Hi, the robot club needs its own entry for the 3 lb class: a small combat robot with a spinning shell of perforated plates on top. I want the plates perforated so that members can bolt on their own bits. We'd build two a year, one to fight and one spare. Members do the building and mending on plain workshop machines and with hand tools, so a bent shell has to be swapped between bouts, in five minutes, without touching the drive. Please keep bought parts, material and outside work under £350 a robot.

Ready to run it can't weigh more than 1,361 g, and with the weapon locked it has to fit our crates, 400 x 230 x 150 mm inside. It should drive at 1.5 m/s or better and last a three-minute fight. Our packs and chargers are all three-cell, 11.1 V. The arena screens are only good for weapon tips up to 15 m/s, and that has to hold on a freshly charged pack, whatever the driver does with the stick. I'd like the weapon at speed within 3 s. Other robots will shove the shell sideways, say with 100 N, and it mustn't rub on anything or stay bent on its mount from that.

The floor is plywood with seams up to 2 mm high. After the first hits there are nuts and scraps lying about, and anything thicker than 2 mm should stay out from under the body. On safety, the weapon must be locked while the robot is carried and switched on, and the lock comes out last. Both jobs are done from above, never with a hand beside or under the weapon. One switch cuts everything, and if the radio drops out all the motors stop by themselves.

The designer's answer:

**Where 1,361 g goes**

The weight limit decides most of this robot. Two gear motors of the light 37 mm size take 301 g with their shafts. Driving four wheels would add another 301 g, so I drive two and let two plastic skids of about 3 g each carry the front.

The axle lies 60 mm behind the weapon's spindle. That leaves room beside the spindle for the weapon motor and ahead of it for the battery. About 70% of the weight then rests on the wheels, 4.6 N each. With a grip of 0.8 on a 37 mm radius, a wheel slips at 0.14 N m. The motor gives 0.28 N m at its peak, so the robot spins its wheels before it stalls. At 11.1 V the wheels turn at 510 rpm, and 74 mm treads make that 2 m/s.

**A slow motor for thin plates**

The shell is five flat or bent plates on a 9 mm grid of 3.8 mm holes, which take M3 anywhere. A deck of 209 x 119 mm carries a ram plate at each end, bent down by 50 and then 30 degrees, and a slope plate stands on each ram plate. Ram and slope plates share one outline, 158 x 104 mm. The teeth are four M10 x 30 bolts, standing 20 mm beyond their nuts at a radius of 179 mm. They are cheap and quickly changed.

The tip limit has to hold without a governor, so motor and ratio set it. A 300 KV outrunner through 108 and 20 teeth, 5.4 to 1, runs free at 617 rpm on 11.1 V and at 700 rpm on a full 12.6 V. The teeth then do 13.1 m/s against the chassis. Mounted straight on the shell, the same motor would reach 3,780 rpm and pull 29 times as hard on the plates. A hub motor slow enough would need about 60 KV, and it would fill the centre, which I want free.

Driving adds 2.2 m/s on a full pack. A long turn on the spot in the rotor's direction adds its own speed to the rotor's and swings the spindle round the axle. At the wheels' full speed that is 240 rpm, or 6 m/s at the tips, which is too much. So the transmitter's mix gives steering a quarter of the wheels' speed. That leaves 60 rpm, or 1.5 m/s, but the tips can still reach 16.8 m/s. With 16 teeth on the motor they would stay at 14.2, but fewer than five belt teeth would mesh there, and the belt could jump in a hard hit. With 20, six do.

At 700 rpm each end, about 0.2 kg centred 127 mm out, pulls 0.2 x 0.127 x 73.3² = 136 N. That pull acts about 22 mm below the flat part of the ram plate and tries to straighten the ram plate's first bend. Across the row of 11 holes beside the bend, 62 mm of metal is left. In 1.52 mm sheet that gives 127 MPa against 193 MPa yield for 5052-H32. I reckon with 0.72 of yield, because stress crowds between holes, and that puts yielding at 825 rpm. The motor alone can't reach that, and with steering capped a long turn on the spot brings the rotor to 760 rpm. At the wheels' full speed the turn would make it 940. In 1 mm sheet the same sum gives about 240 MPa even with the lighter plates, which fails. Sheet of 2 mm would add 100 g that I don't have.

The plates are laser-cut and painted. The holes beside the bends are drilled after bending, so that they stay round.

**Holding and driving the rotor**

The weapon controller is set to 3 A, which gives 0.49 N m at the rotor. With an estimated inertia of 0.0075 kg m² that would take 1 s at full torque. I expect about 1.5 s, because torque falls off near top speed.

A shove of 100 N at the top of the slopes, 134 mm up, puts 379 N on the upper bearing and 279 N on the lower, which sit 26.5 mm apart. A 6900 and a 6800, rated for about 1,270 and 830 N at rest, carry that easily. Bores printed straight into the frame wouldn't be round or in line enough for them, so both seats are turned in one chucking in an aluminium housing, which is glued into the frame's tower. The rotor pulley is dished, so the belt runs level with the upper bearing instead of above it.

The spindle is turned from 7075 in one piece with the flange under the deck. Screws and dowels carry the torque, and a single M8 coupling nut holds the shell. At 5 N m that nut pulls with about 3.1 kN. This makes 190 MPa in the stud's neck, 6.2 mm outside and 4.2 mm inside, and about 230 with the twist of tightening, well under the alloy's 500. Under the nut only the shell comes off; a separate nut at the spindle's foot keeps bearings, pulley and belt in place.

The hollow spindle is also the way to the main switch, which sits on the base right beneath it. A hexagon driver with a 150 mm blade goes down through nut and spindle, and its handle stays at 167 mm, above the 134 mm top of the shell. A switch at the side would put a hand under the plates.

The lock is a red spring-steel pin through a grid hole into an arm of the frame, where a magnet keeps it. When its tip leaves the socket and the shell comes free, the top of its hook is 161 mm up, with the finger clear above the slopes. On a pin 30 mm shorter the finger would still be just below their tops. Locked, the pin ends 132.5 mm up, below the top of the shell. It also holds the rotor while the coupling nut is turned, with a 13 mm socket long enough for its handle to pass over the hook.

**One frame, and a floor that weighs little**

Motor sleeves, cross beam, tower, motor posts and lock arm are one print in nylon powder. For two a year, milling them from metal would cost hours and weight, and bolting them from plates would add joints. A box spine, 26 x 22 mm with 2 mm walls, ties the tower to the cross beam. If it took the whole shove alone, 100 N x 109 mm over 1,125 mm³ is 10 MPa, little for printed nylon, which bears about 45.

The base is 3 mm ABS sheet, laser-cut, about 81 g. Even 1.5 mm aluminium would weigh over 20 g more. Under its edge lies a foam bumper, and coated cloth drawn over a form hangs round it to 1 mm above the floor. That form is the only shaping tool in the job. Skids and wheel hubs are turned, and the wheels are printed in ABS with a bought rubber strip glued round.

**Power and wires**

At an average of 3 A, three minutes use 150 mAh, so I take a 350 mAh pack. It lies sunk in a window of the base under two straps. Plus runs through a 15 A fuse close to the pack, then the one switch and a power board. On the board, the fuse would leave the pack's own leads unguarded. The balance lead bypasses it, so it wears a thin PTFE sleeve. Each gear motor has its own small board, limited to 2.8 A. The receiver's failsafe stops all three motors. Every unit has plugs, so nothing is soldered in the robot, and no wire crosses a moving joint.

**Building and mending it**

Base, skids, bumper, skirt and switch go together first. The frame gets its housing, spindle and gear motors on the bench, and is then screwed to the base from below. Electrics follow, then the weapon motor. Its plate slides 4 mm inward, so the endless belt goes on slack over the rotor pulley's open upper edge. Wheels come next. The shell is built aside and lowered on last. Members can do all this with hand tools, and the turning and bending on plain machines; laser cutting, 3D prints and circuit boards are outside work.

**Check against the brief**

- Weight: 1,350 g by estimate, 11 g under, but without the stays and the stiffer deck that the shove calls for. It must be weighed with them before any event.
- Crate: met, at 358 x 202 x 134 mm in 400 x 230 x 150.
- Drive speed: met on paper, 2 m/s running free against 1.5. At 1.5 the motors still push with 3.6 N, and the skids, with 4 N on them, drag less. Only steering is capped.
- Three minutes on a three-cell pack: to be tested, since the 3 A average is an estimate.
- Tips under 15 m/s on a full pack: missed in motion. With the robot standing they do 13.1 m/s, but with driving and turning that makes 13.1 + 2.2 + 1.5 = 16.8 m/s, even with steering capped in the transmitter. The rotor must run at least 14% slower, which costs some of its 15 J. A drive that does so with enough belt teeth in mesh has to be worked out, and the rotor's speed must be measured on a full pack before any event.
- At speed within 3 s: to be tested; estimate 1.5 s.
- 100 N shove: missed at the top of the slopes. There the shell may rub, and 100 N x 51 mm puts about 210 MPa into the ram plate beside its first bend, over the 193 MPa yield, so the plate stays bent. The same shove at the ram plate's lower edge, 57 mm below its flat part, bends it for good too. Stays from the slope plates to the deck must take these loads off the bends, and the deck must be stiffened from the hub out to the ram plates, where a shove at the slopes' tops and the spin's pull, 100 N x 51 mm + 136 N x 22 mm, put about 300 MPa into the 70 mm of metal left across it; sizes, stresses and gaps have to be worked out. At deck height it is to be tested: I estimate 2 mm of movement, and the tightest gaps between shell and chassis are about 3 mm.
- Seams of 2 mm: skids and foam clear them, but the cloth hem has to fold over them. To be tested.
- Scraps over 2 mm kept out: the gap is 1 mm at rest, but the cloth can fold in motion. To be tested.
- Switch worked from above, one switch for all loads: met.
- Stop on lost radio: the failsafe cuts all three motors, but the rotor then coasts down. To be tested; if it turns too long, the controller must brake it.
- Lock pulled last, with no hand beside the weapon: missed at the start. It is pulled from above, and the finger is clear above the slopes when the shell comes free, but it enters the hook under 130 mm up, between slopes of 134. The hook needs a loop that can be gripped above them.
- Shell swap in five minutes: one nut and one pin; to be timed. The nut's threadlocker usually takes longer to set, so a lock that holds at once has to be found.
- Members' own bits: the grid takes them, but the stays may use up the 11 g in hand. Weight must be saved elsewhere, and the added bits' pull on the bends worked out.
- £350: not costed; priced parts and outside work must show it before anything is ordered. Brushed gear motors, shell plates of one thickness, bolts as teeth and a single printed frame serve it.

The weak spots are my own trades. The rotor holds only about 15 J, which is little for this class, and a hard blow bends the thin plates. The bolt heads pass the treads by just under 7 mm and the lower slope screws by about 5 mm, so a plate bent far inward meets the wheels and must be changed. The rotor has no brake and coasts down. With steering capped, the robot turns once a second at best, and how well it does so on the floor is to be tested. No fuse guards the balance lead or the first 20 mm of the plus lead, so straps, clip and sleeve must keep the first safe, and the second, which lies beyond the straps, still needs a sleeve. Upside down, the robot can't drive.

**Tips too fast, stays to come**

The slower rotor drive, the stays, the stiffer deck, the lock pin's loop, the coupling nut's quick lock and the plus lead's sleeve aren't in the model that follows yet, and all of them hold up its release. They may need more than the 11 g in hand, and whatever goes beyond that must be saved on other parts.

design.py (build123d, millimetres) builds the pieces and their assembly, and ends with product, the parts list, where each made piece names the folder of its shop programs. Its other words: bodies: what moves as one, the first standing still; joins: how the copies of a body hold; joints: a tree, each at 0 in the pose drawn; loose: taken away before the rest moves; couples: gears, screws, belts and cables; rolls: how it runs on the floor; cables: drawn only; order: each copy with the way it comes from, and how far; show: about six seconds of the product at work; along: threaded on before the wire is fixed; in_place: wound, tied or threaded where it sits; yearly: how many are made in a year; spec: the ratings, loads, sizes and flows of such a product; drives: what moves each axis. Part 1 of 3:

FILE: design.py
"""Reactore Jr: a 3 lb combat robot with two driven wheels and an overhead spinner of perforated plates.

Sizes are given in the robot's own frame: the spindle stands on the z axis, +x is forward, and the right wheel is on the -y side.
ROBOT turns that frame so that it faces -y.
"""
import math

from build123d import *


# Perforated plates
PITCH = 9
GRID_HOLE = 3.8
SHEET = 1.52
DECK_GRID = (23, 13)  # rows along the rotor, holes across it
DECK_MARGIN = 5.5
DECK_CORNER = 2
DECK_CENTRE_HOLE = 8.4
PLATE_GRID = (17, 11)  # ram plates and slope plates share one blank
PLATE_MARGIN = 7
PLATE_CORNER = 4
BEND_R = 1.6
BEND_K = 0.43
RAM_BENDS = ((84, 50), (121.5, 30))  # distance from the first row of holes, angle

# Rotor
ROTOR_ANGLE = 6.5
ROTOR_RPM = 600  # at full throttle
SPIN_PULL = 136  # N on each end at 700 rpm, the most that a full pack gives with the robot standing; it takes the ram plate's first bend to 0.72 of yield
SPIN_PULL_AT = 112.5  # where that pull acts, along the ram plate from its first row
DECK_Z = 81  # underside
RAM_START = 4 * PITCH  # from the spindle to a ram plate's first row
DECK_SCREWS = ((0, -4), (1, -2), (0, 0), (1, 2), (0, 4))  # row and column on the ram plate
SLOPE_SCREWS = ((10, -4), (10, 4), (13, 0))
SLOPE_MIDDLE_OFF = 2 * PITCH  # the slope plate's middle row lies so far above its upper screws
RAM_BOLTS = ((15.5, -3), (15.5, 3))  # each takes the place of two grid holes
RAM_BOLT_D = 10
RAM_BOLT_L = 30
RAM_BOLT_PITCH = 1.5
RAM_BOLT_HOLE = 10.5
RAM_BOLT_AF = 16
RAM_BOLT_HEAD = 6.4
RAM_NUT_H = 8.4
RAM_NUT_TURN = 15
COUPLING_NUT_AF = 13
COUPLING_NUT_L = 30
COUPLING_NUT_TURN = -10

# Two ball bearings in one turned housing
UPPER_BEARING = (22, 6, 13.8)  # 6900: outside, width, inner ring; a shoulder and a circlip hold it
LOWER_BEARING = (19, 5, 12.9)  # 6800; its outer ring slides in the housing's bore
BEARING_PRESS = 0.02  # N7
LOWER_BEARING_Z = 31
SPACER_L = 21
SPACER_BORE = 10.2
RING_SEAT_D = 12.5  # what bears on an inner ring touches that ring only
UPPER_BEARING_Z = LOWER_BEARING_Z + LOWER_BEARING[1] + SPACER_L
CIRCLIP_Z = UPPER_BEARING_Z + UPPER_BEARING[1]
CIRCLIP_T = 1  # DIN 472 22 x 1
CIRCLIP_LUG = 4.2  # height of the lugs, across the ring
CIRCLIP_B = 2.5  # ring's width opposite the gap
CIRCLIP_HOLE = 2  # plier holes
CIRCLIP_GROOVE = 23  # groove diameter
CIRCLIP_GAP = 5.1  # gap between the lugs, fitted
CIRCLIP_SLOT = 1.1  # groove width
CIRCLIP_LAND = 1.5
HOUSING_D = 22
HOUSING_COLLAR_D = 25
HOUSING_PLAY = 0.3  # in the tower, filled with epoxy
HOUSING_L = CIRCLIP_Z + CIRCLIP_SLOT + CIRCLIP_LAND - LOWER_BEARING_Z
TOWER_TOP = 55  # the collar rests here
SEAT_LEAD_IN = 0.3

# Spindle, with the flange that carries the deck; the main switch's key goes down through it
SPINDLE_Z = 24.5  # lower end
SPINDLE_D = 10
SPINDLE_PLAY = 0.01
SPINDLE_PITCH = 1
SPINDLE_THREAD_L = 5.5
SPINDLE_RELIEF = (8.4, 2)  # diameter, width
SPINDLE_NUT = (16, 5)  # across flats, height
SPINDLE_BORE = (6, 46)  # from below: diameter, depth
KEY_BORE = 4.2  # passes a 3/32 inch hexagon driver; with a 150 blade the hand stays above the whole rotor
DRILL_POINT = 118
HUB_D = 34
HUB_FLANGE = 5
HUB_STUD_D = 8
HUB_STUD_PITCH = 1.25
HUB_STUD_L = 14
HUB_PILOT_L = 1.2  # centres the deck
HUB_RELIEF = (6.2, 2)
SPINDLE_SHOULDER = CIRCLIP_Z - SPINDLE_Z
SPINDLE_FACE = DECK_Z - SPINDLE_Z
SPINDLE_L = SPINDLE_FACE + HUB_STUD_L
THREAD_LEAD = 0.9
HUB_SCREWS = [(x * PITCH, y * PITCH) for x in (-1, 1) for y in (-1, 1)]
DOWELS = ((-PITCH, 0), (PITCH, 0))
DOWEL_D = 4
DOWEL_L = 6
DOWEL_OUT = 1.4  # into the deck
DOWEL_HOLE = 4.4
LEAD_IN = 0.5

# Weapon lock: a pin through the shell into an arm of the frame, where a magnet keeps it
LOCK_R = RAM_START + PITCH
LOCK_PIN_D = 3
LOCK_PIN_LEG = 78  # the finger is above the slopes before the shell comes free
LOCK_HOOK = (9, 5)  # for a finger: radius, tail
LOCK_SOCKET = 3.4
LOCK_BOSS_D = 12
LOCK_ARM = (14, 12)  # width, height; it takes the spanner's torque on the coupling nut
LOCK_ARM_Z = 42  # underside
LOCK_TOP = 73  # the shell's screws pass over it
LOCK_MAGNET = (5, 2)
LOCK_PULL = 100

# Belt drive, GT2, 6 wide, 5.4 to 1
BELT_PITCH = 2
BELT_TEETH = 122
BELT_W = 6
BELT_Z = 61.5  # middle
BELT_BACK = 0.38  # outside the pitch line
BELT_LAND = 0.254  # inside the pitch line
BELT_TOOTH = ((0.22, 0.7), (0.48, 0.47), (0.65, 0))  # half a tooth: along the belt, depth
BELT_CENTRES = 49.9
ROTOR_TEETH = 108
MOTOR_TEETH = 20  # six of them mesh with the belt
GROOVE_W = 1.3
GROOVE_DEPTH = 0.8
PULLEY_FACE = 7
PULLEY_FLANGE = 1
PULLEY_LIP = 1.9  # a flange stands so far above the teeth
PULLEY_Z = BELT_Z - PULLEY_FACE / 2 - PULLEY_FLANGE  # underside of both pulleys
PULLEY_RIM = 3
PULLEY_WEB = 2.5
PULLEY_BOSS = 5.5
PULLEY_LEAD_IN = 1  # the rotor pulley has no upper flange, and the belt goes on over this chamfer
PULLEY_HOLES = (12, 7)  # lightening holes: count, diameter
PULLEY_PLAY = 0.3  # on the spindle
MOTOR_PULLEY_HUB = (16, 7)  # diameter, length
MOTOR_PULLEY_L = PULLEY_FACE + 2 * PULLEY_FLANGE + MOTOR_PULLEY_HUB[1]
MOTOR_PULLEY_SCREW_Z = MOTOR_PULLEY_L - MOTOR_PULLEY_HUB[1] / 2
ROTOR_PITCH_R = ROTOR_TEETH * BELT_PITCH / math.tau
MOTOR_PITCH_R = MOTOR_TEETH * BELT_PITCH / math.tau
BELT_LEAN = math.asin((ROTOR_PITCH_R - MOTOR_PITCH_R) / BELT_CENTRES)
BELT_RUN = BELT_CENTRES * math.cos(BELT_LEAN)
BELT_PHASE = ROTOR_PITCH_R * (math.pi - BELT_LEAN - math.radians(ROTOR_ANGLE)) % BELT_PITCH
MOTOR_ANGLE = math.degrees(math.pi - BELT_LEAN - (BELT_PHASE - BELT_RUN) / MOTOR_PITCH_R) % (360 / MOTOR_TEETH)

# Weapon motor, a 4004 outrunner, with the stub for its pulley and its plate
OUTRUNNER_D = 44.4
OUTRUNNER_H = 19
OUTRUNNER_BASE = (36, 4)  # diameter, height
OUTRUNNER_NOTCH = 6  # between the base's four arms
OUTRUNNER_STATOR = (40, 4)
OUTRUNNER_TUBE = 12
OUTRUNNER_SHAFT = (4, 5)  # diameter, length above the seat
OUTRUNNER_SEAT = (18, 4.5)  # diameter, thickness
OUTRUNNER_SEAT_HOLES = ((0, -6), (0, 6))
OUTRUNNER_HOLES = ((-12.5, 0), (12.5, 0), (0, -12.5), (0, 12.5))
STUB_D = 5
STUB_PLAY = 0.02
STUB_FLANGE = 3
STUB_COLLAR = (6, 7)  # diameter, height; the pulley rests on it
STUB_PILOT = (3.8, 6)  # drilled before reaming: diameter, depth
STUB_BORE_L = 5.5
STUB_FLAT = (2, 7)  # from the axis, length
STUB_L = STUB_COLLAR[1] + MOTOR_PULLEY_L
MOTOR_PLATE_T = 2.28
MOTOR_PLATE_D = 33
MOTOR_PLATE_NOSE = 24  # from the motor's axis, before it is rounded
MOTOR_PLATE_Z = PULLEY_Z - STUB_COLLAR[1] - OUTRUNNER_H - MOTOR_PLATE_T
MOTOR_PLATE_EAR = 9
POST_X = 24  # a key reaches both screws from above, outside belt, pulley and motor
POST_Y = 34
HEEL_Y = 24  # the plate bears here against the belt's pull
TENSION_TRAVEL = (4, 1.5)  # inward, outward; the belt passes the motor pulley's flange at 3.1 inward

# Wheels
AXLE_X = -60
TREAD_D = 74
AXLE_Z = TREAD_D / 2
WHEEL_D = 71
WHEEL_W = 8
WHEEL_Y = 85  # inner face
WHEEL_WEB = 2  # between the hub's pocket and the nuts
WHEEL_PLAY = 0.35  # on the hub
TREAD_BARS = 64
TREAD_GROOVE = (1.2, 0.7)  # width, depth
TREAD_SEAM = (0.4, 5)  # the strip's ends meet in a groove: gap, which groove
STUD_D = 6.35  # 1/4-20 UNC
STUD_PITCH = 1.27
STUD_L = 10
STUD_RELIEF = (4.7, 2)
JAM_NUT_AF = 11.1
JAM_NUT_H = 4

# 37 mm gear motors of the light 520 size
GEARBOX_D = 37
GEARBOX_L = 19
GEARBOX_OFF = 7  # the gearbox's middle lies so far ahead of the shaft
GEARBOX_Y = 67.5  # front face
GEARBOX_RING = 31
GEARBOX_THREAD_L = 3
GEARBOX_BOSS = (12, 6)
GEARBOX_SPACER = (6, 3.2, 10)  # outside, bore, length
CAN_D = 33
CAN_L = 23
TERMINAL_OFF = 11
TERMINAL_L = 5
SHAFT_D = 6
SHAFT_PLAY = 0.03
SHAFT_FLAT = 2.5  # from the axis
SHAFT_L = 21  # from the front face
SHAFT_FLAT_L = 12
MOTOR_X = AXLE_X + GEARBOX_OFF

# Wheel hubs
WHEEL_HUB_Y = GEARBOX_Y + GEARBOX_BOSS[1] + 0.5
WHEEL_HUB_L = WHEEL_Y + WHEEL_W - WHEEL_WEB - WHEEL_HUB_Y
WHEEL_HUB_BORE_L = 15
WHEEL_HUB_PILOT = (5.8, 15.5)  # drilled before reaming: diameter, depth
SET_SCREW_AT = 8.5
HEX_BAR = 12.7  # across flats
HEX_END_D = 12
HEX_CHAMFER = (1.5, 0.9)  # radial, axial

# Base, bumper and skirt
BASE_TOP = 14
BASE_T = 3
BASE_INSET = 8  # from the skirt's outline
BASE_WINDOWS = ((84, 28, 48), (-117, 16, 70))  # x, length, width; they lighten the plate under the skirt
BUMPER_T = 8  # stays off the floor when the base sags
BUMPER_INSET = 3.2
BUMPER_WINDOW = (-108, 66, 120)  # rear, front, width
SKIRT_HALF_W = 74
SKIRT_FRONT_R = 116
SKIRT_REAR_R = 140
SKIRT_T = 0.8
SKIRT_HEM = 1  # above the floor
SKIRT_TOP = 16.4  # the inner edge stands up, so that it can be trimmed on the form
SKIRT_SHOULDER = ((BASE_INSET - 1, BASE_TOP), (4.8, 13.4), (2.8, 11.4), (1.6, 8), (1.1, 4.5), (SKIRT_T, SKIRT_HEM))  # inset, height
SKIRT_OPENING = ((63, 0), (63, -33), (56, -45), (24, -48), (14, -55), (-24, -56), (-34, -60), (-74, -60), (-100, -48), (-104, 0))
SKIRT_CREASES = (  # from, to, height, half width
    ((-62, -70), (4, -71), 1.3, 1.8), ((-34, -66), (-2, -62), 1.4, 1.8), ((0, -72), (26, -53), 1.2, 2.2),
    ((12, -63), (58, -62), 1.3, 1.8), ((10, -72), (66, -70), 1.4, 1.6), ((26, -54), (52, -54), 0.9, 2),
    ((55, -43), (68, -63), 1.4, 1.8), ((58, -68), (84, -63), 1.3, 2), ((79, -45), (94, -57), 1.4, 2),
    ((88, -39), (101, -50), 1.4, 2), ((68, -53), (84, -20), 1.1, 2.2), ((84, -72), (108, -34), 1.4, 2),
    ((72, -56), (86, -58), 1, 1.8), ((93, -32), (101, -2), 1.2, 2.2), ((70, -26), (74, -2), 0.9, 2.2),
    ((-112, -68), (-68, -69), 1.3, 2), ((-98, -54), (-120, -66), 1.4, 2.2), ((-112, -46), (-122, -6), 1.1, 2.4),
    ((-124, -54), (-133, -14), 1.3, 2.2),
)
SKIDS = ((82, -38), (82, 38))
SKID_D = 18
SKID_SOLE = (6, 3)  # diameter, and the height of the cone round it, which climbs a floor seam at 27 degrees
SKID_SINK = 6.8  # countersink for its screw
SKID_H = BASE_TOP - BASE_T

# Frame
SLEEVE_D = 41
SLEEVE_NECK_D = 40
SLEEVE_END = 44
SLEEVE_PLAY = 0.4
SLEEVE_SLIT = (2, 12)  # width, length
FACE_PLATE_Y = GEARBOX_Y + GEARBOX_SPACER[2]  # it lies on the sleeve's outer end
FACE_PLATE_D = 40
FACE_PLATE_T = 1.52
FACE_PLATE_HOLE = 16.5  # round the wheel's hub
TIE_Y = 46.5
TIE_W = 3.6
TIE_T = 1.2
BOSS_D = 8
FOOT_Y = 54
FOOT_W = 9
FOOT_X = 13  # the screws lie so far to each side of the motors
RAIL = (4, 12)  # width, height
RAIL_X = MOTOR_X - FOOT_X - BOSS_D / 2 + RAIL[0] / 2
BEAM_T = 5
BEAM_X = MOTOR_X + CAN_D / 2 + 0.5 + BEAM_T / 2
SPINE = (26, 22, 2)  # width, height, wall; a closed box that takes the rotor's blows to the cross beam and the axle
SPINE_VENT = 7  # lets the powder out
KEEL_T = 3
LUG_R = 23.5
LUG_ANGLES = (162, 198)
BOSS_H = 7.5
INSERT_D = 4
INSERT_L = 5
INSERT_DEPTH = 6
M3_CLEAR = 3.4
RIB = 4
TOWER_D = 27
TOWER_FOOT = (30, 25)  # outside, bore; it holds the main switch, and a socket reaches the spindle's nut
SWITCH_WINDOW = (12, 7)  # open below, so that the frame comes down over the switch's leads
TOWER_SCREWS = [(-POST_X, HEEL_Y), (POST_X, HEEL_Y), (15, -13)]
FRAME_SCREWS = [(MOTOR_X + x, y) for x in (-FOOT_X, FOOT_X) for y in (-FOOT_Y, FOOT_Y)] + TOWER_SCREWS
FRAME_WASHER = (9, 3.2, 0.8)
WASHER = (7, 3.2, 0.5)
TAPPING_PILOT = 1.7
TAPPING_DEPTH = 6.5
LEAD_CLIP = (3, 15, 6)  # thickness, length, height; on the tower, it keeps the balance lead's free end from belt and rotor
LEAD_CLIP_BACK = 13.5  # from the balance plug's face
LEAD_CLIP_EYE = (2.7, 1.6)  # diameter, and the throat through which the lead is pressed in

# Electrics
BOARD_T = 1.6
BATTERY = (22, 68, 13)  # it lies sunk in a window of the base, whose edges stop it all round
BATTERY_AT = (47, 5)
BATTERY_PLAY = 0.6
BATTERY_FLOOR = (34, 114, 1.5)  # it also doubles the base on both sides of the window
BATTERY_FLOOR_CORNER = 13
STRAP_Y = (6, 28)
STRAP = (10, 1)  # width, thickness
STRAP_SLOT = (2, 11)
STRAP_LEADS = {"minus": 6.5, "plus": 8.9, "balance": 11.3}  # the pack's leads lie along its rear side, under the straps: heights
BATTERY_LEAD_X = 9  # where they leave its far end
FUSE = (3.2, 10)  # diameter, length
FUSE_AT = (45, 54)  # in the plus lead, outside the other leads' turn
TAPE = (22, 10, 1)
RECEIVER = (25, 13, 11)
SERVO_PLUG = (14, 2.6, 7.8)
SERVO_PLUG_IN = 6
SERVO_PLUG_GRIP = 0.03
SERVO_PLUG_Y = (-3.4, 0, 3.4)
DRIVE_BOARD = (36, 13)
DRIVE_BOARD_CORNER = 1
DRIVE_PADS = {name: (-15.6, 3 * k - 4.5) for k, name in enumerate(("M2", "GND", "VBAT", "M1"))}
SIGNAL_PADS = {name: (15.8, 2.54 * (k - 1)) for k, name in enumerate(("SIG", "+5V", "GND"))}
DRIVE_WIRE_HOLE = 1.1
SIGNAL_WIRE_HOLE = 0.8
MAIN_WIRE_HOLE = 1.8
DRIVE_PAD = (22, 8, 3)  # foam under each drive board
SHRINK_WALL = 0.3
SHRINK_RISE = ((-14.7, 0), (-13.9, 0), (-12.6, 1.8), (9.6, 1.8), (12, 0), (14.7, 0))  # along the board, room above it
POWER_BOARD = (22, 26)
POWER_BOARD_CORNER = 2
POWER_BOARD_HOLES = ((-7.5, -9.5), (-7.5, 9.5))
POWER_BOARD_HOLE = 2.4
POWER_BOARD_POST = (5.5, 3)  # on top of the spine: diameter, height
POWER_BOARD_AT = (BEAM_X - POWER_BOARD_HOLES[0][0], 0, BASE_TOP + SPINE[1] + POWER_BOARD_POST[1])
POWER_ROWS = {"right": -9, "battery": -3, "weapon": 3, "left": 9}
POWER_HOLES = {"right": DRIVE_WIRE_HOLE, "battery": MAIN_WIRE_HOLE, "weapon": MAIN_WIRE_HOLE, "left": DRIVE_WIRE_HOLE}
POWER_PLUS_X = 1
POWER_MINUS_X = 7
SWITCH = (12.7, 12.7, 6.4)  # on the base, under the spindle, where no part of the rotor sweeps over the hand
SWITCH_HOLES = ((-4, -4), (4, 4))
SWITCH_HOLE = 2.4
SWITCH_TAB_X = 3.5
SWITCH_TAB_L = 4
WEAPON_ESC = (26, 12, 5)
LEAD_PLUG = (12, 6.5, 4)  # red two-pole plug, JST RCY
LEAD_SOCKET = (8, 5.5, 3.2)
T_PLUG = (8, 13, 7)
BALANCE_PLUG = (7.5, 12, 4.5)
BALANCE_AT = (2, -24, 38)
BALANCE_TURN = 205
POWER_PLUG = (10, 10.2, 5.2)  # each half of an XT30
PHASE_PLUG = (10, 12.6, 5.2)  # each half of an MR30
LEAD_POLE = 1.25  # from a plug's middle
T_POLE = 3
POWER_POLE = 2.5
PHASE_POLE = 3.5
ENTRY = 1.5  # a wire ends on its contact, so deep in the plug
MAIN_D, WEAPON_D, DRIVE_D, SIGNAL_D = 2.3, 1.8, 1.5, 1.1  # 18, 20, 22 and 26 AWG
BALANCE_D = 2.3  # with its PTFE sleeve, 0.15 thick

UP = (Align.CENTER, Align.CENTER, Align.MIN)
DOWN = (Align.CENTER, Align.CENTER, Align.MAX)
FLIP = Rot(180, 0, 0)


# ---------------------------------------------------------------- rotor

def grid(rows, columns):
    """The holes of a plate, about its middle."""
    return [((i - (rows - 1) / 2) * PITCH, (j - (columns - 1) / 2) * PITCH) for i in range(rows) for j in range(columns)]


def blank_size(counts, margin):
    return [(n - 1) * PITCH + 2 * margin for n in counts]


def deck_holes():
    wider = {(0, 0): DECK_CENTRE_HOLE} | {at: DOWEL_HOLE for at in DOWELS}
    return [(at, wider.get(at, GRID_HOLE)) for at in grid(*DECK_GRID)]


def ram_holes():
    """Along the blank from its first row, and across from its middle."""
    rows, columns = PLATE_GRID
    places = [(i, j - columns // 2) for i in range(rows) for j in range(columns)]
    holes = [(at, GRID_HOLE) for at in places if all(math.dist(at, bolt) > 0.9 for bolt in RAM_BOLTS)]
    return [((i * PITCH, j * PITCH), d) for (i, j), d in holes + [(at, RAM_BOLT_HOLE) for at in RAM_BOLTS]]


def on_ram_plate(along, across=0):
    """The place on the bent plate's underside of a point of its blank."""
    place, done = Location(), 0
    for line, angle in RAM_BENDS:
        if along > line:
            half = math.radians(angle) * (BEND_R + BEND_K * SHEET) / 2
            place = place * Pos(line - half - done, 0, -BEND_R) * Rot(0, angle, 0) * Pos(0, 0, BEND_R)
            done = line + half
    return place * Pos(along - done, across, 0)


def make_deck():
    with BuildPart() as deck:
        with BuildSketch():
            RectangleRounded(*blank_size(DECK_GRID, DECK_MARGIN), DECK_CORNER)
            for size in (GRID_HOLE, DOWEL_HOLE, DECK_CENTRE_HOLE):
                with Locations(*[at for at, d in deck_holes() if d == size]):
                    Circle(size / 2, mode=Mode.SUBTRACT)
        extrude(amount=SHEET)
    return deck.part


def make_slope_plate():
    with BuildPart() as plate:
        with BuildSketch():
            RectangleRounded(*blank_size(PLATE_GRID[::-1], PLATE_MARGIN), PLATE_CORNER)
            with GridLocations(PITCH, PITCH, *PLATE_GRID[::-1]):
                Circle(GRID_HOLE / 2, mode=Mode.SUBTRACT)
        extrude(amount=SHEET)
    return plate.part


def make_ram_plate():
    length, width = blank_size(PLATE_GRID, PLATE_MARGIN)
    middle_r = BEND_R + SHEET / 2
    corners = [-PLATE_MARGIN, length - PLATE_MARGIN]
    ends = [(on_ram_plate(along) * Pos(0, 0, SHEET / 2)).position for along in corners]
    knees = []
    for line, angle in RAM_BENDS:
        beyond = middle_r * math.tan(math.radians(angle / 2)) - math.radians(angle) * (BEND_R + BEND_K * SHEET) / 2
        knees.append((on_ram_plate(line) * Pos(beyond, 0, SHEET / 2)).position)
    with BuildPart() as plate:
        with BuildSketch(Plane.XZ):
            with BuildLine():
                FilletPolyline(*[(p.X, p.Z) for p in (ends[0], *knees, ends[1])], radius=middle_r)
            trace(line_width=SHEET)
        extrude(amount=width / 2, both=True)
        short = plate.edges().filter_by(lambda edge: abs(edge.length - SHEET) < 0.001)
        fillet([edge for end in ends for edge in short.sort_by_distance(end)[:2]], PLATE_CORNER)
        for size in (GRID_HOLE, RAM_BOLT_HOLE):
            with Locations(*[on_ram_plate(*at) for at, d in ram_holes() if d == size]):
                Cylinder(size / 2, 3 * SHEET, mode=Mode.SUBTRACT)
    return plate.part


def drill_point(d):
    return d / 2 / math.tan(math.radians(DRILL_POINT / 2))


def make_spindle():
    """From its lower end: thread for its own nut, journal, stem, flange, and the stud for the coupling nut."""
    journal_r, relief_r = (SPINDLE_D - SPINDLE_PLAY) / 2, SPINDLE_RELIEF[0] / 2
    journal, flange = SPINDLE_THREAD_L + SPINDLE_RELIEF[1], SPINDLE_FACE - HUB_FLANGE
    bore_d, bore_l = SPINDLE_BORE
    with BuildPart() as spindle:
        with BuildSketch(Plane.XZ):
            Polygon((0, 0), (SPINDLE_D / 2 - THREAD_LEAD, 0), (SPINDLE_D / 2, THREAD_LEAD), (SPINDLE_D / 2, SPINDLE_THREAD_L),
                    (relief_r, SPINDLE_THREAD_L), (relief_r, journal), (journal_r, journal), (journal_r, SPINDLE_SHOULDER),
                    (RING_SEAT_D / 2, SPINDLE_SHOULDER), (RING_SEAT_D / 2, flange), (HUB_D / 2, flange), (HUB_D / 2, SPINDLE_FACE),
                    (HUB_STUD_D / 2, SPINDLE_FACE), (HUB_STUD_D / 2, SPINDLE_L - THREAD_LEAD), (HUB_STUD_D / 2 - THREAD_LEAD, SPINDLE_L),
                    (0, SPINDLE_L), align=None)
            with Locations((HUB_RELIEF[0] / 2, SPINDLE_FACE + HUB_PILOT_L)):
                Rectangle(HUB_STUD_D, HUB_RELIEF[1], align=Align.MIN, mode=Mode.SUBTRACT)
            Polygon((0, 0), (bore_d / 2, 0), (bore_d / 2, bore_l), (0, bore_l + drill_point(bore_d)), align=None, mode=Mode.SUBTRACT)
        revolve(axis=Axis.Z)
        chamfer(spindle.edges().filter_by(GeomType.CIRCLE).group_by(SortBy.RADIUS)[-1].sort_by(Axis.Z)[-1], LEAD_IN)
        with Locations((0, 0, SPINDLE_L)):
            CounterSinkHole(KEY_BORE / 2, KEY_BORE / 2 + LEAD_IN, counter_sink_angle=90)
        with BuildSketch(Plane.XY.offset(SPINDLE_FACE)):
            with Locations(*DOWELS):
                Circle(DOWEL_D / 2)
            with Locations(*HUB_SCREWS):
                Circle(3 / 2)  # tapped M3
        extrude(amount=-HUB_FLANGE, mode=Mode.SUBTRACT)
    return spindle.part


def make_bearing_spacer():
    with BuildPart() as spacer:
        Cylinder(RING_SEAT_D / 2, SPACER_L, align=UP)
        Hole(SPACER_BORE / 2, 2 * SPACER_L)
        chamfer(spacer.edges().filter_by(GeomType.CIRCLE).sort_by(SortBy.RADIUS)[:2], SEAT_LEAD_IN)
    return spacer.part


def make_bearing_housing():
    """Both seats are bored in one chucking, so they lie in line however the glue sets."""
    collar, seat, groove = (z - LOWER_BEARING_Z for z in (TOWER_TOP, UPPER_BEARING_Z, CIRCLIP_Z))
    with BuildPart() as housing:
        Cylinder(HOUSING_D / 2, collar, align=UP)
        with Locations((0, 0, HOUSING_L)):
            Cylinder(HOUSING_COLLAR_D / 2, HOUSING_L - collar, align=DOWN)
            CounterBoreHole(LOWER_BEARING[0] / 2, (UPPER_BEARING[0] - BEARING_PRESS) / 2, HOUSING_L - seat)
        levels = housing.edges().filter_by(GeomType.CIRCLE).group_by(Axis.Z)
        chamfer([*levels[0], levels[-1].sort_by(SortBy.RADIUS)[0]], SEAT_LEAD_IN)
        with Locations((0, 0, groove)):
            Cylinder(CIRCLIP_GROOVE / 2, CIRCLIP_SLOT, align=UP, mode=Mode.SUBTRACT)
    return housing.part


def make_lock_pin():
    radius, tail = LOCK_HOOK
    with BuildPart() as pin:
        with BuildLine(Plane.XZ) as wire:
            Line((0, 0), (0, LOCK_PIN_LEG))
            JernArc((0, LOCK_PIN_LEG), (0, 1), radius, -180)
            Line((2 * radius, LOCK_PIN_LEG), (2 * radius, LOCK_PIN_LEG - tail))
        with BuildSketch():
            Circle(LOCK_PIN_D / 2)
        sweep(path=wire.wire())
        chamfer(pin.faces().filter_by(GeomType.PLANE).edges(), LEAD_IN)
    return pin.part


def pulley_teeth(teeth):
    """The section of a GT2 pulley, with a groove on +x."""
    outer_r = teeth * BELT_PITCH / math.tau - BELT_LAND
    with BuildSketch() as section:
        Circle(outer_r)
        with PolarLocations(outer_r, teeth):
            SlotOverall(2 * GROOVE_DEPTH, GROOVE_W, mode=Mode.SUBTRACT)
    return section.sketch


def make_rotor_pulley():
    """A dish that hangs from the spindle's flange, and brings its teeth level with the upper bearing."""
    outer_r, top = ROTOR_PITCH_R - BELT_LAND, DECK_Z - HUB_FLANGE - PULLEY_Z
    rim_r, rim_top, boss = outer_r - PULLEY_RIM, PULLEY_FLANGE + PULLEY_FACE + PULLEY_LEAD_IN, top - PULLEY_BOSS
    teeth = pulley_teeth(ROTOR_TEETH)
    with BuildPart() as pulley:
        extrude(teeth, amount=top)
        with BuildSketch(Plane.XZ):
            Polygon((rim_r, 0), (outer_r + PULLEY_LEAD_IN, 0), (outer_r + PULLEY_LEAD_IN, rim_top - 2 * PULLEY_LEAD_IN),
                    (outer_r - PULLEY_LEAD_IN, rim_top), (HUB_D / 2, boss + PULLEY_WEB), (HUB_D / 2, top), (0, top), (0, boss),
                    (HUB_D / 2, boss), (rim_r, rim_top - PULLEY_WEB * 3 / 4), align=None)
        revolve(axis=Axis.Z, mode=Mode.INTERSECT)
        with BuildSketch():
            Circle(outer_r + PULLEY_LIP)
            Circle(rim_r, mode=Mode.SUBTRACT)
        extrude(amount=PULLEY_FLANGE)
        with Locations((0, 0, top)):
            with PolarLocations((HUB_D / 2 + rim_r) / 2, PULLEY_HOLES[0]):
                Hole(PULLEY_HOLES[1] / 2)
            CounterSinkHole((RING_SEAT_D + PULLEY_PLAY) / 2, (RING_SEAT_D + PULLEY_PLAY) / 2 + LEAD_IN, counter_sink_angle=90)
            with Locations(*HUB_SCREWS):
                Hole(M3_CLEAR / 2)
    return pulley.part


def make_motor_stub():
    """It is screwed to the motor's propeller seat, centred by the short shaft there."""
    with BuildPart() as stub:
        Cylinder(OUTRUNNER_SEAT[0] / 2, STUB_FLANGE, align=UP)
        Cylinder(STUB_COLLAR[0] / 2, STUB_COLLAR[1], align=UP)
        Cylinder((STUB_D - STUB_PLAY) / 2, STUB_L, align=UP)
        Cylinder(STUB_PILOT[0] / 2, STUB_PILOT[1], align=UP, mode=Mode.SUBTRACT)
        Cylinder(OUTRUNNER_SHAFT[0] / 2, STUB_BORE_L, align=UP, mode=Mode.SUBTRACT)
        levels = stub.edges().filter_by(GeomType.CIRCLE).group_by(Axis.Z)
        chamfer([levels[0].sort_by(SortBy.RADIUS)[0], *levels[-1]], SEAT_LEAD_IN)
        with Locations((STUB_FLAT[0], 0, STUB_L)):
            Box(STUB_D, STUB_D, STUB_FLAT[1], align=(Align.MIN, Align.CENTER, Align.MAX), mode=Mode.SUBTRACT)
        with Locations(*OUTRUNNER_SEAT_HOLES):
            Hole(M3_CLEAR / 2)
    return stub.part


def make_motor_plate():
    inward, outward = TENSION_TRAVEL
    slot_y, heel_y = POST_Y - BELT_CENTRES + (inward - outward) / 2, HEEL_Y - BELT_CENTRES - outward
    outer_x, inner_x, ear_y = POST_X + MOTOR_PLATE_EAR / 2, POST_X - MOTOR_PLATE_EAR / 2, slot_y + (inward + outward + MOTOR_PLATE_EAR) / 2
    half = [(inner_x - MOTOR_PLATE_EAR / 2, -MOTOR_PLATE_D / 2), (inner_x, heel_y), (outer_x, heel_y), (outer_x, ear_y)]
    with BuildPart() as plate:
        with BuildSketch() as outline:
            Polygon(*half, (0, MOTOR_PLATE_NOSE), *[(-x, y) for x, y in half[::-1]], align=None)
            fillet(outline.vertices().filter_by(lambda v: v.Y < 0), 3)
            fillet(outline.vertices().sort_by(Axis.Y)[-1], MOTOR_PLATE_D / 2)
            Circle(OUTRUNNER_TUBE / 2, mode=Mode.SUBTRACT)  # clears the shaft's end
            with Locations(*OUTRUNNER_HOLES):
                Circle(M3_CLEAR / 2, mode=Mode.SUBTRACT)
            with Locations((-POST_X, slot_y), (POST_X, slot_y)):
                SlotCenterToCenter(inward + outward, M3_CLEAR, rotation=90, mode=Mode.SUBTRACT)
        extrude(amount=MOTOR_PLATE_T)
    return plate.part


# ---------------------------------------------------------------- wheels

def make_wheel():
    with BuildPart() as wheel:
        Cylinder(WHEEL_D / 2, WHEEL_W, align=UP)
        with BuildSketch():
            RegularPolygon((HEX_BAR + WHEEL_PLAY) / 2, 6, major_radius=False, rotation=30)
        extrude(amount=WHEEL_W - WHEEL_WEB, mode=Mode.SUBTRACT)
        chamfer(wheel.faces().sort_by(Axis.Z)[0].edges().filter_by(GeomType.LINE), LEAD_IN)
        Hole((STUD_D + WHEEL_PLAY) / 2, 2 * WHEEL_W)
    return wheel.part


def make_tread():
    """A strip of ribbed rubber, as it lies glued round the wheel."""
    width, depth = TREAD_GROOVE
    seam = (TREAD_SEAM[1] + 0.5) * 360 / TREAD_BARS
    with BuildPart() as tread:
        with BuildSketch():
            Circle(TREAD_D / 2)
            Circle(WHEEL_D / 2, mode=Mode.SUBTRACT)
            with PolarLocations(TREAD_D / 2, TREAD_BARS, 180 / TREAD_BARS):
                SlotOverall(2 * depth, width, mode=Mode.SUBTRACT)
            with Locations(polar(WHEEL_D / 2, seam)):
                Rectangle(TREAD_D - WHEEL_D, TREAD_SEAM[0], rotation=seam, mode=Mode.SUBTRACT)
        extrude(amount=WHEEL_W)
    return tread.part


def hexagon_bar(length):
    """A length of hexagon bar with its corners turned off at both ends."""
    end_r, corner_r = HEX_END_D / 2, HEX_END_D / 2 + HEX_CHAMFER[0]
    with BuildPart() as bar:
        with BuildSketch():
            RegularPolygon(HEX_BAR / 2, 6, major_radius=False)
        extrude(amount=length)
        with BuildSketch(Plane.XZ):
            Polygon((0, 0), (end_r, 0), (corner_r, HEX_CHAMFER[1]), (corner_r, length - HEX_CHAMFER[1]), (end_r, length), (0, length), align=None)
        revolve(axis=Axis.Z, mode=Mode.INTERSECT)
    return bar.part


def make_wheel_hub():
    relief_r, thread, end = STUD_RELIEF[0] / 2, WHEEL_HUB_L + STUD_RELIEF[1], WHEEL_HUB_L + STUD_L
    body = hexagon_bar(WHEEL_HUB_L)
    with BuildPart() as hub:
        add(body)
        with BuildSketch(Plane.XZ):
            Polygon((0, WHEEL_HUB_L), (relief_r, WHEEL_HUB_L), (relief_r, thread), (STUD_D / 2, thread),
                    (STUD_D / 2, end - THREAD_LEAD), (STUD_D / 2 - THREAD_LEAD, end), (0, end), align=None)
        revolve(axis=Axis.Z)
        Cylinder(WHEEL_HUB_PILOT[0] / 2, WHEEL_HUB_PILOT[1], align=UP, mode=Mode.SUBTRACT)
        Cylinder(SHAFT_D / 2, WHEEL_HUB_BORE_L, align=UP, mode=Mode.SUBTRACT)
        chamfer(hub.edges().group_by(Axis.Z)[0].sort_by_distance((0, 0, 0))[0], LEAD_IN)
        with BuildSketch(Plane.XZ):
            with Locations((0, SET_SCREW_AT)):
                Circle(3 / 2)  # tapped M3
        extrude(amount=-HEX_BAR, mode=Mode.SUBTRACT)
    return hub.part


def polar(radius, angle):
    return radius * math.cos(math.radians(angle)), radius * math.sin(math.radians(angle))


LUGS = [polar(LUG_R, angle) for angle in LUG_ANGLES]
GEARBOX_HOLES = [polar(GEARBOX_RING / 2, 60 * k) for k in range(6)]


def lugged_disc():
    """A disc about the gearbox's middle, with the lug behind it."""
    with BuildSketch() as outline:
        Circle(FACE_PLATE_D / 2)
        with Locations((LUGS[0][0] / 2 - BOSS_D / 4, 0)):
            RectangleRounded(BOSS_D / 2 - LUGS[0][0], 2 * LUGS[0][1] + BOSS_D, BOSS_D / 2)
    return outline.sketch


def make_face_plate():
    outline = lugged_disc()
    with BuildPart() as plate:
        with BuildSketch():
            add(outline)
            with Locations(*LUGS, *GEARBOX_HOLES[::2]):
                Circle(M3_CLEAR / 2, mode=Mode.SUBTRACT)
            with Locations((-GEARBOX_OFF, 0)):
                Circle(FACE_PLATE_HOLE / 2, mode=Mode.SUBTRACT)
        extrude(amount=FACE_PLATE_T)
    return plate.part


# ---------------------------------------------------------------- chassis

def make_motor_sleeve():
    """One of the frame's two sleeves, along z from the robot's middle."""
    step, neck = GEARBOX_Y - GEARBOX_L - 0.5, TIE_Y + TIE_W / 2 + 0.5
    wide_r, narrow_r = (GEARBOX_D + SLEEVE_PLAY) / 2, (CAN_D + SLEEVE_PLAY) / 2
    lug = lugged_disc()
    with BuildPart() as sleeve:
        with BuildSketch(Plane.XZ):
            Polygon((0, SLEEVE_END), (SLEEVE_NECK_D / 2, SLEEVE_END), (SLEEVE_NECK_D / 2, neck), (SLEEVE_D / 2, neck + 0.5),
                    (SLEEVE_D / 2, FACE_PLATE_Y), (0, FACE_PLATE_Y), align=None)
        revolve(axis=Axis.Z)
        extrude(Pos(0, 0, FACE_PLATE_Y) * lug, amount=-BOSS_H)
        with BuildSketch(Plane.XZ):
            Polygon((0, SLEEVE_END), (narrow_r, SLEEVE_END), (narrow_r, step - 1), (wide_r, step), (wide_r, FACE_PLATE_Y - SEAT_LEAD_IN),
                    (wide_r + SEAT_LEAD_IN, FACE_PLATE_Y), (0, FACE_PLATE_Y), align=None)
        revolve(axis=Axis.Z, mode=Mode.SUBTRACT)
        with BuildSketch(Plane.YZ):  # a slit lets the tie draw the neck onto the motor's can
            with Locations((0, SLEEVE_END)):
                SlotOverall(2 * SLEEVE_SLIT[1], SLEEVE_SLIT[0], rotation=90)
        extrude(amount=-SLEEVE_D, mode=Mode.SUBTRACT)
        with Locations(*[(x, y, FACE_PLATE_Y) for x, y in LUGS]):
            Cylinder(INSERT_D / 2, INSERT_DEPTH, align=DOWN, mode=Mode.SUBTRACT)
    return sleeve.part


LOCK_AT = polar(LOCK_R, ROTOR_ANGLE)
LEAD_CLIP_AT = Pos(BALANCE_AT) * Rot(0, 0, BALANCE_TURN) * Pos(-LEAD_CLIP_BACK, 0, 0)


def make_frame():
    """Motor sleeves, cross beam, spine, bearing tower, motor posts and lock arm in one print; z = 0 lies on the base plate."""
    axle, foot, top, plate, arm, lock = (z - BASE_TOP for z in (AXLE_Z, LOWER_BEARING_Z, TOWER_TOP, MOTOR_PLATE_Z, LOCK_ARM_Z, LOCK_TOP))
    spine_w, spine_h, wall = SPINE
    rear, front = RAIL_X - RAIL[0] / 2, BEAM_X + BEAM_T / 2
    foot_r, room_r, seat_r = TOWER_FOOT[0] / 2, TOWER_FOOT[1] / 2, (HOUSING_D + HOUSING_PLAY) / 2
    board_posts = [(BEAM_X, y) for x, y in POWER_BOARD_HOLES]
    sleeve = make_motor_sleeve()
    with BuildPart() as frame:
        # feet, with the rail and the cross beam between them
        with Locations(*[((rear + front) / 2, y) for y in (-FOOT_Y, FOOT_Y)]):
            Box(front - rear, FOOT_W, axle / 2, align=UP)
        fillet(frame.edges().filter_by(Axis.Z), 3)
        with Locations((RAIL_X, 0)):
            Box(RAIL[0], 2 * FOOT_Y, RAIL[1], align=UP)
        with BuildSketch(Plane.YZ.offset(BEAM_X)):
            half = [(FOOT_Y, 0), (FOOT_Y, axle / 2), (spine_w / 2, spine_h)]
            Polygon(*half, *[(-y, z) for y, z in half[::-1]], align=None)
        extrude(amount=BEAM_T / 2, both=True)
        with Locations(*[Pos(MOTOR_X, y, axle) * Rot(90, 0, 0) for y in (-FOOT_Y, FOOT_Y)]):
            Cylinder(SLEEVE_NECK_D / 2 - 0.5, FOOT_W + 1, mode=Mode.SUBTRACT)
        with Locations(*[Pos(MOTOR_X, y, axle) * Rot(90, 0, 0) for y in (-TIE_Y, TIE_Y)]):
            Cylinder(SLEEVE_NECK_D / 2 + TIE_T + 0.3, 2 * (FOOT_Y - TIE_Y) - FOOT_W, mode=Mode.SUBTRACT)  # room for the ties
        with Locations(*[Pos(MOTOR_X, 0, axle) * Rot(turn, 0, 0) for turn in (90, -90)]):
            add(sleeve)
        # tower, with the box spine to the cross beam, and the keel on to the rail
        with BuildSketch(Plane.XZ):
            Polygon((0, 0), (foot_r, 0), (foot_r, spine_h), (TOWER_D / 2, spine_h + 3), (TOWER_D / 2, top), (0, top), align=None)
        revolve(axis=Axis.Z)
        Box(-BEAM_X, spine_w, spine_h, align=(Align.MAX, Align.CENTER, Align.MIN))
        with BuildSketch(Plane.XY.offset(wall)):
            Rectangle(-front, spine_w - 2 * wall, align=(Align.MAX, Align.CENTER))
            Circle(foot_r, mode=Mode.SUBTRACT)
        extrude(amount=spine_h - 2 * wall, mode=Mode.SUBTRACT)
        with BuildSketch(Plane.XZ):
            Polygon((RAIL_X, 0), (BEAM_X, 0), (BEAM_X, spine_h - wall), (RAIL_X, RAIL[1]), align=None)
        extrude(amount=KEEL_T / 2, both=True)
        with BuildSketch(Plane.YZ.offset(front)):
            with Locations(*[(y, spine_h / 3) for y in (-spine_w / 4, spine_w / 4)]):
                Circle(SPINE_VENT / 2)
        extrude(amount=-BEAM_T, mode=Mode.SUBTRACT)
        # two posts for the weapon motor's plate, and a boss, each on a web to the tower
        with BuildSketch():
            for x, y in TOWER_SCREWS[:2]:
                SlotCenterPoint((x, (HEEL_Y + POST_Y) / 2), (x, POST_Y), BOSS_D)
                SlotCenterPoint((x / 2, y / 2), (x, y), RIB)
        extrude(amount=plate)
        with BuildSketch():
            x, y = TOWER_SCREWS[2]
            SlotCenterPoint((x / 2, y / 2), (x, y), BOSS_D)
        extrude(amount=BOSS_H)
        # posts of the power board
        with Locations(*[(x, y, spine_h) for x, y in board_posts]):
            Cylinder(POWER_BOARD_POST[0] / 2, POWER_BOARD_POST[1], align=UP)
        # arm and socket of the weapon lock
        with BuildSketch(Plane.XY.offset(arm)):
            SlotCenterPoint((LOCK_AT[0] / 2, LOCK_AT[1] / 2), LOCK_AT, LOCK_ARM[0])
        extrude(amount=LOCK_ARM[1])
        with Locations((*LOCK_AT, lock)):
            Cylinder(LOCK_BOSS_D / 2, lock - arm, align=DOWN)
            CounterSinkHole(LOCK_SOCKET / 2, LOCK_SOCKET / 2 + 1, lock - arm, counter_sink_angle=90)
        with Locations((*LOCK_AT, arm)):
            Cylinder(LOCK_MAGNET[0] / 2 + 0.1, LOCK_MAGNET[1], align=UP, mode=Mode.SUBTRACT)
        # clip for the balance lead, open toward the robot's side
        (clip_t, clip_l, clip_h), (eye, throat) = LEAD_CLIP, LEAD_CLIP_EYE
        with BuildSketch(Plane(Pos(0, 0, -BASE_TOP) * LEAD_CLIP_AT * Rot(0, 90, 0))):
            with Locations((0, clip_h / 2)):
                RectangleRounded(clip_h, clip_l, clip_h / 3, align=(Align.CENTER, Align.MAX))
                Circle(eye / 2, mode=Mode.SUBTRACT)  # lead-in
            Circle(eye / 2, mode=Mode.SUBTRACT)
            Rectangle(throat, clip_h, align=(Align.CENTER, Align.MIN), mode=Mode.SUBTRACT)
        extrude(amount=clip_t / 2, both=True)
        # the room in the tower's foot, and the socket for the bearing housing
        with BuildSketch(Plane.XZ):
            Polygon((0, 0), (room_r, 0), (room_r, foot - 1), (seat_r, foot), (seat_r, top - LEAD_IN), (seat_r + LEAD_IN, top), (0, top), align=None)
        revolve(axis=Axis.Z, mode=Mode.SUBTRACT)
        with BuildSketch(Plane.XZ):
            RectangleRounded(SWITCH_WINDOW[0], 2 * SWITCH_WINDOW[1], 3)
        extrude(amount=foot_r, mode=Mode.SUBTRACT)
        # holes for inserts and tapping screws
        with Locations(*FRAME_SCREWS):
            Cylinder(INSERT_D / 2, INSERT_DEPTH, align=UP, mode=Mode.SUBTRACT)
        with Locations(*[(x, POST_Y, plate) for x in (-POST_X, POST_X)]):
            Cylinder(INSERT_D / 2, INSERT_DEPTH, align=DOWN, mode=Mode.SUBTRACT)
        with Locations(*[(x, y, POWER_BOARD_AT[2] - BASE_TOP) for x, y in board_posts]):
            Cylinder(TAPPING_PILOT / 2, TAPPING_DEPTH, align=DOWN, mode=Mode.SUBTRACT)
    return frame.part


def chassis_outline(inset):
    """Straight sides, and ends that are arcs about the spindle."""
    with BuildSketch() as outline:
        for radius, side in ((SKIRT_FRONT_R, Align.MIN), (SKIRT_REAR_R, Align.MAX)):
            with BuildSketch(mode=Mode.ADD):
                Circle(radius - inset)
                Rectangle(radius, 2 * (SKIRT_HALF_W - inset), align=(side, Align.CENTER), mode=Mode.INTERSECT)
        fillet(outline.vertices().filter_by(lambda v: abs(v.X) > 1 and abs(v.Y) > 1), 10)
    return outline.sketch


STRAP_SLOTS = [(side * (BATTERY[0] + STRAP_SLOT[0]) / 2, y) for side in (-1, 1) for y in STRAP_Y]  # about the pack's long axis


def make_base_plate():
    outline = chassis_outline(BASE_INSET)
    with BuildPart() as plate:
        with BuildSketch():
            add(outline)
            with Locations(*FRAME_SCREWS):
                Circle(M3_CLEAR / 2, mode=Mode.SUBTRACT)
            with Locations(*SWITCH_HOLES):
                Circle(SWITCH_HOLE / 2, mode=Mode.SUBTRACT)
            with Locations(BATTERY_AT):
                RectangleRounded(BATTERY[0] + BATTERY_PLAY, BATTERY[1] + BATTERY_PLAY, 1, mode=Mode.SUBTRACT)
            with Locations((BATTERY_AT[0], 0)):
                with Locations(*STRAP_SLOTS):
                    RectangleRounded(*STRAP_SLOT, 0.5, mode=Mode.SUBTRACT)
            for x, length, width in BASE_WINDOWS:
                with Locations((x, 0)):
                    RectangleRounded(length, width, 5, mode=Mode.SUBTRACT)
        extrude(amount=BASE_T)
        with Locations(*[(x, y, BASE_T) for x, y in SKIDS]):
            CounterSinkHole(M3_CLEAR / 2, SKID_SINK / 2, counter_sink_angle=90)
    return plate.part


def make_battery_floor():
    with BuildPart() as floor:
        with BuildSketch():
            RectangleRounded(*BATTERY_FLOOR[:2], BATTERY_FLOOR_CORNER)
            with Locations(*STRAP_SLOTS):
                RectangleRounded(*STRAP_SLOT, 0.5, mode=Mode.SUBTRACT)
        extrude(amount=BATTERY_FLOOR[2])
    return floor.part


def make_bumper():
    rear, front, width = BUMPER_WINDOW
    outline = chassis_outline(BUMPER_INSET)
    with BuildPart() as bumper:
        with BuildSketch():
            add(outline)
            with Locations(((rear + front) / 2, 0)):
                RectangleRounded(front - rear, width, 15, mode=Mode.SUBTRACT)
            with Locations(*SKIDS):
                Circle(SKID_D / 2 + 0.5, mode=Mode.SUBTRACT)
        extrude(amount=BUMPER_T)
    return bumper.part


def make_skid():
    with BuildPart() as skid:
        with BuildSketch(Plane.XZ):
            Polygon((0, 0), (SKID_SOLE[0] / 2, 0), (SKID_D / 2, SKID_SOLE[1]), (SKID_D / 2, SKID_H), (0, SKID_H), align=None)
        revolve(axis=Axis.Z)
        Hole(3 / 2, 2 * SKID_H)  # tapped M3
    return skid.part


def skirt_reach(way, inset):
    """How far from the spindle the skirt's outline lies, less an inset; its corners are blended."""
    end = (SKIRT_FRONT_R if way.X > 0 else SKIRT_REAR_R) - inset
    side = (SKIRT_HALF_W - inset) / max(abs(way.Y), 0.01)
    return min(end, side) - max(8 - abs(end - side), 0) ** 2 / 32

def opening_reach(way):
    """How far from the spindle the skirt's inner edge lies."""
    for (x0, y0), (x1, y1) in zip(SKIRT_OPENING, SKIRT_OPENING[1:]):
        if x1 * way.Y - y1 * way.X >= -1e-9:
            return (x0 * y1 - x1 * y0) / (way.X * (y1 - y0) - way.Y * (x1 - x0))


def crease_height(point):
    heights = [0]
    for start, end, height, half_width in SKIRT_CREASES:
        run, off = Vector(end) - Vector(start), point - Vector(start)
        along = off.dot(run) / run.length ** 2
        if 0 < along < 1:
            aside = (off - run * along).length
            heights.append(height * math.sin(math.pi * along) ** 0.7 * math.exp(-(aside / half_width) ** 2))
    return max(heights)


def skirt_line(angle, lift):
    """The cloth from its inner edge to its hem, on a ray from the spindle; lift is 0 on its underside and SKIRT_T on top."""
    way = Vector(polar(1, -angle))
    inner, outer = opening_reach(way), skirt_reach(way, BASE_INSET)
    lip = min(4, (outer - inner) / 2)
    points = [way * (inner + lift) + (0, 0, SKIRT_TOP), way * (inner + lip / 4 + 0.8 * lift) + (0, 0, BASE_TOP + 0.9 + 0.7 * lift)]
    for k in range(16):
        spot = way * (inner + lip + (outer - inner - lip) * k / 16)
        points.append(spot + (0, 0, BASE_TOP + lift + crease_height(spot) * min(k / 2, 1)))
    for k, (inset, z) in enumerate(SKIRT_SHOULDER):
        turn = math.pi / 2 * min(k / 4, 1)
        spot = way * skirt_reach(way, inset - lift * math.sin(turn))
        points.append(spot + (0, 0, z + (lift + crease_height(spot)) * math.cos(turn)))
    spans = len(points) - 2
    return Edge.make_bspline(points, [0, 0, *range(spans + 1), spans, spans], 2)


SKIRT_RAYS = [1.5 * k for k in range(121)]


def make_skirt():
    """The cloth ends in a hem above the floor, and is not tucked under the bumper"""
    sections = []
    for angle in SKIRT_RAYS:
        under, over = skirt_line(angle, 0), skirt_line(angle, SKIRT_T)
        sections.append(Wire([under, Edge.make_line(under @ 1, over @ 1), over, Edge.make_line(over @ 0, under @ 0)]))
    with BuildPart() as skirt:
        add(Solid.make_loft(sections))
        mirror(about=Plane.XZ)
    return skirt.part


# ---------------------------------------------------------------- circuit boards

def make_drive_board():
    with BuildPart() as board:
        with BuildSketch():
            RectangleRounded(*DRIVE_BOARD, DRIVE_BOARD_CORNER)
        extrude(amount=BOARD_T)
    return board.part


def make_power_board():
    with BuildPart() as board:
        with BuildSketch():
            RectangleRounded(*POWER_BOARD, POWER_BOARD_CORNER)
            with Locations(*POWER_BOARD_HOLES):
                Circle(POWER_BOARD_HOLE / 2, mode=Mode.SUBTRACT)
            for row, y in POWER_ROWS.items():
                with Locations((POWER_PLUS_X, y), (POWER_MINUS_X, y)):
                    Circle(POWER_HOLES[row] / 2, mode=Mode.SUBTRACT)
        extrude(amount=BOARD_T)
    return board.part


# ---------------------------------------------------------------- bought drive parts

def make_gear_motor():
    end = -GEARBOX_L - CAN_L
    with BuildPart() as motor:
        with Locations((GEARBOX_OFF, 0, 0)):
            Cylinder(GEARBOX_D / 2, GEARBOX_L, align=DOWN)
            Cylinder(CAN_D / 2, -end, align=DOWN)
        fillet(motor.edges().group_by(Axis.Z)[0], 2)
        with Locations((GEARBOX_OFF, 0, end)):
            Cylinder(5, 2.5, align=DOWN)  # rear bearing
            with Locations((0, -TERMINAL_OFF), (0, TERMINAL_OFF)):
                Box(3, 0.5, TERMINAL_L, align=DOWN)
        with Locations(*[(GEARBOX_OFF + x, y) for x, y in GEARBOX_HOLES]):
            Cylinder(3 / 2, GEARBOX_THREAD_L, align=DOWN, mode=Mode.SUBTRACT)
        Cylinder(GEARBOX_BOSS[0] / 2, GEARBOX_BOSS[1], align=UP)
        Hole(SHAFT_D / 2 + 0.02, 10)
    return motor.part


def make_gear_motor_shaft():
    with BuildPart() as shaft:
        with Locations((0, 0, SHAFT_L)):
            Cylinder((SHAFT_D - SHAFT_PLAY) / 2, SHAFT_L + 9.9, align=DOWN)
        chamfer(shaft.edges().group_by(Axis.Z)[-1], 0.4)
        with Locations((SHAFT_FLAT, 0, SHAFT_L)):
            Box(SHAFT_D, SHAFT_D, SHAFT_FLAT_L, align=(Align.MIN, Align.CENTER, Align.MAX), mode=Mode.SUBTRACT)
    return shaft.part


def make_weapon_motor_base():
    base_d, base_h = OUTRUNNER_BASE
    with BuildPart() as base:
        with BuildSketch():
            Circle(base_d / 2)
            with PolarLocations(base_d / 2, 4, 45):
                Circle(OUTRUNNER_NOTCH, mode=Mode.SUBTRACT)
            with Locations(*OUTRUNNER_HOLES):
                Circle(3 / 2, mode=Mode.SUBTRACT)
        extrude(amount=base_h)
        Cylinder(OUTRUNNER_TUBE / 2, OUTRUNNER_H - OUTRUNNER_SEAT[1] - 0.5, align=UP)  # bearing tube
        Hole(OUTRUNNER_SHAFT[0] / 2 + 0.05, OUTRUNNER_H)
    return base.part


def make_weapon_motor_stator():
    stator_d, stack = OUTRUNNER_STATOR
    with BuildPart() as stator:
        with Locations((0, 0, OUTRUNNER_H / 2)):
            Cylinder(stator_d / 2, stack)
            Cylinder(stator_d / 2 - 1, 2 * stack)  # the coils stand out above and below
            Hole(OUTRUNNER_TUBE / 2, OUTRUNNER_H)
            with PolarLocations(stator_d / 2 - 3, 18):
                Box(8, 1.2, OUTRUNNER_H, mode=Mode.SUBTRACT)
    return stator.part


def make_weapon_motor_bell():
    rim, (seat_d, seat_t), (shaft_d, shaft_l) = OUTRUNNER_BASE[1] + 0.5, OUTRUNNER_SEAT, OUTRUNNER_SHAFT
    with BuildPart() as bell:
        with Locations((0, 0, rim)):
            Cylinder(OUTRUNNER_D / 2, OUTRUNNER_H - 1 - rim, align=UP)
            chamfer(bell.edges().group_by(Axis.Z)[-1], 0.6)
            Cylinder(OUTRUNNER_STATOR[0] / 2 + 0.25, OUTRUNNER_H - 2.5 - rim, align=UP, mode=Mode.SUBTRACT)
        with PolarLocations((seat_d + OUTRUNNER_STATOR[0]) / 4, 6):
            Hole(4.5, OUTRUNNER_H)  # air windows
        with Locations((0, 0, OUTRUNNER_H)):
            Cylinder(seat_d / 2, seat_t, align=DOWN)
            with Locations(*OUTRUNNER_SEAT_HOLES):
                Hole(3 / 2, seat_t)
        with Locations((0, 0, OUTRUNNER_H + shaft_l)):
            Cylinder((shaft_d - STUB_PLAY) / 2, OUTRUNNER_H + shaft_l - 0.5, align=DOWN)
        chamfer(bell.edges().group_by(Axis.Z)[-1], 0.4)
    return bell.part


def make_motor_pulley():
    """Its hub is on top, with one set screw on +x and one on +y."""
    hub_d, hub_l = MOTOR_PULLEY_HUB
    teeth = pulley_teeth(MOTOR_TEETH)
    with BuildPart() as pulley:
        extrude(teeth, amount=MOTOR_PULLEY_L)
        Cylinder(hub_d / 2, PULLEY_FLANGE, align=UP)
        with Locations((0, 0, MOTOR_PULLEY_L)):
            Cylinder(hub_d / 2, hub_l + PULLEY_FLANGE, align=DOWN)
            Hole(STUB_D / 2)
        with Locations(*[Pos(0, 0, MOTOR_PULLEY_SCREW_Z) * Rot(0, 0, turn) * Rot(0, 90, 0) for turn in (0, 90)]):
            Cylinder(3 / 2, hub_d, align=UP, mode=Mode.SUBTRACT)
    return pulley.part


def belt_point(along, out):
    """Clockwise round the pitch line from where the belt leaves the rotor pulley; the motor pulley lies on +x."""
    lean, wrap = BELT_LEAN, MOTOR_PITCH_R * (math.pi - 2 * BELT_LEAN)
    along %= BELT_TEETH * BELT_PITCH
    if along < BELT_RUN + wrap:
        turn = math.pi / 2 - lean - max(along - BELT_RUN, 0) / MOTOR_PITCH_R
        centre, radius, slide = BELT_CENTRES, MOTOR_PITCH_R + out, min(along - BELT_RUN, 0)
    else:
        along -= 2 * BELT_RUN + wrap
        turn = lean - math.pi / 2 - max(along, 0) / ROTOR_PITCH_R
        centre, radius, slide = 0, ROTOR_PITCH_R + out, min(along, 0)
    return centre + radius * math.cos(turn) + slide * math.sin(turn), radius * math.sin(turn) - slide * math.cos(turn)


def make_belt():
    tooth = [(-u, depth) for u, depth in BELT_TOOTH[::-1]] + list(BELT_TOOTH)
    inside = [belt_point(BELT_PHASE + k * BELT_PITCH + u, -BELT_LAND - depth) for k in range(BELT_TEETH) for u, depth in tooth]
    (x0, y0), (x1, y1) = belt_point(0, BELT_BACK), belt_point(BELT_RUN, BELT_BACK)
    with BuildPart() as belt:
        with BuildSketch():
            with BuildLine():
                Line((x0, y0), (x1, y1))
                ThreePointArc((x1, y1), (BELT_CENTRES + MOTOR_PITCH_R + BELT_BACK, 0), (x1, -y1))
                Line((x1, -y1), (x0, -y0))
                ThreePointArc((x0, -y0), (-ROTOR_PITCH_R - BELT_BACK, 0), (x0, y0))
            make_face()
            Polygon(*inside[::-1], align=None, mode=Mode.SUBTRACT)
        extrude(amount=BELT_W / 2, both=True)
    return belt.part


def ring(outside, bore, height):
    with BuildPart() as part:
        Cylinder(outside / 2, height, align=UP)
        Hole(bore / 2, 2 * height)
    return part.part


def outer_ring(outside, width, inner_ring):
    with BuildPart() as outer:
        Cylinder(outside / 2, width, align=UP)
        chamfer(outer.edges().filter_by(GeomType.CIRCLE), 0.3)
        Hole(inner_ring / 2 + 0.1, 2 * width)
        with Locations((0, 0, 0), (0, 0, width)):
            Cylinder(outside / 2 - 1.5, 0.6, mode=Mode.SUBTRACT)  # the shields lie below the ring's faces
    return outer.part


def make_upper_bearing_outer():
    return outer_ring(*UPPER_BEARING)
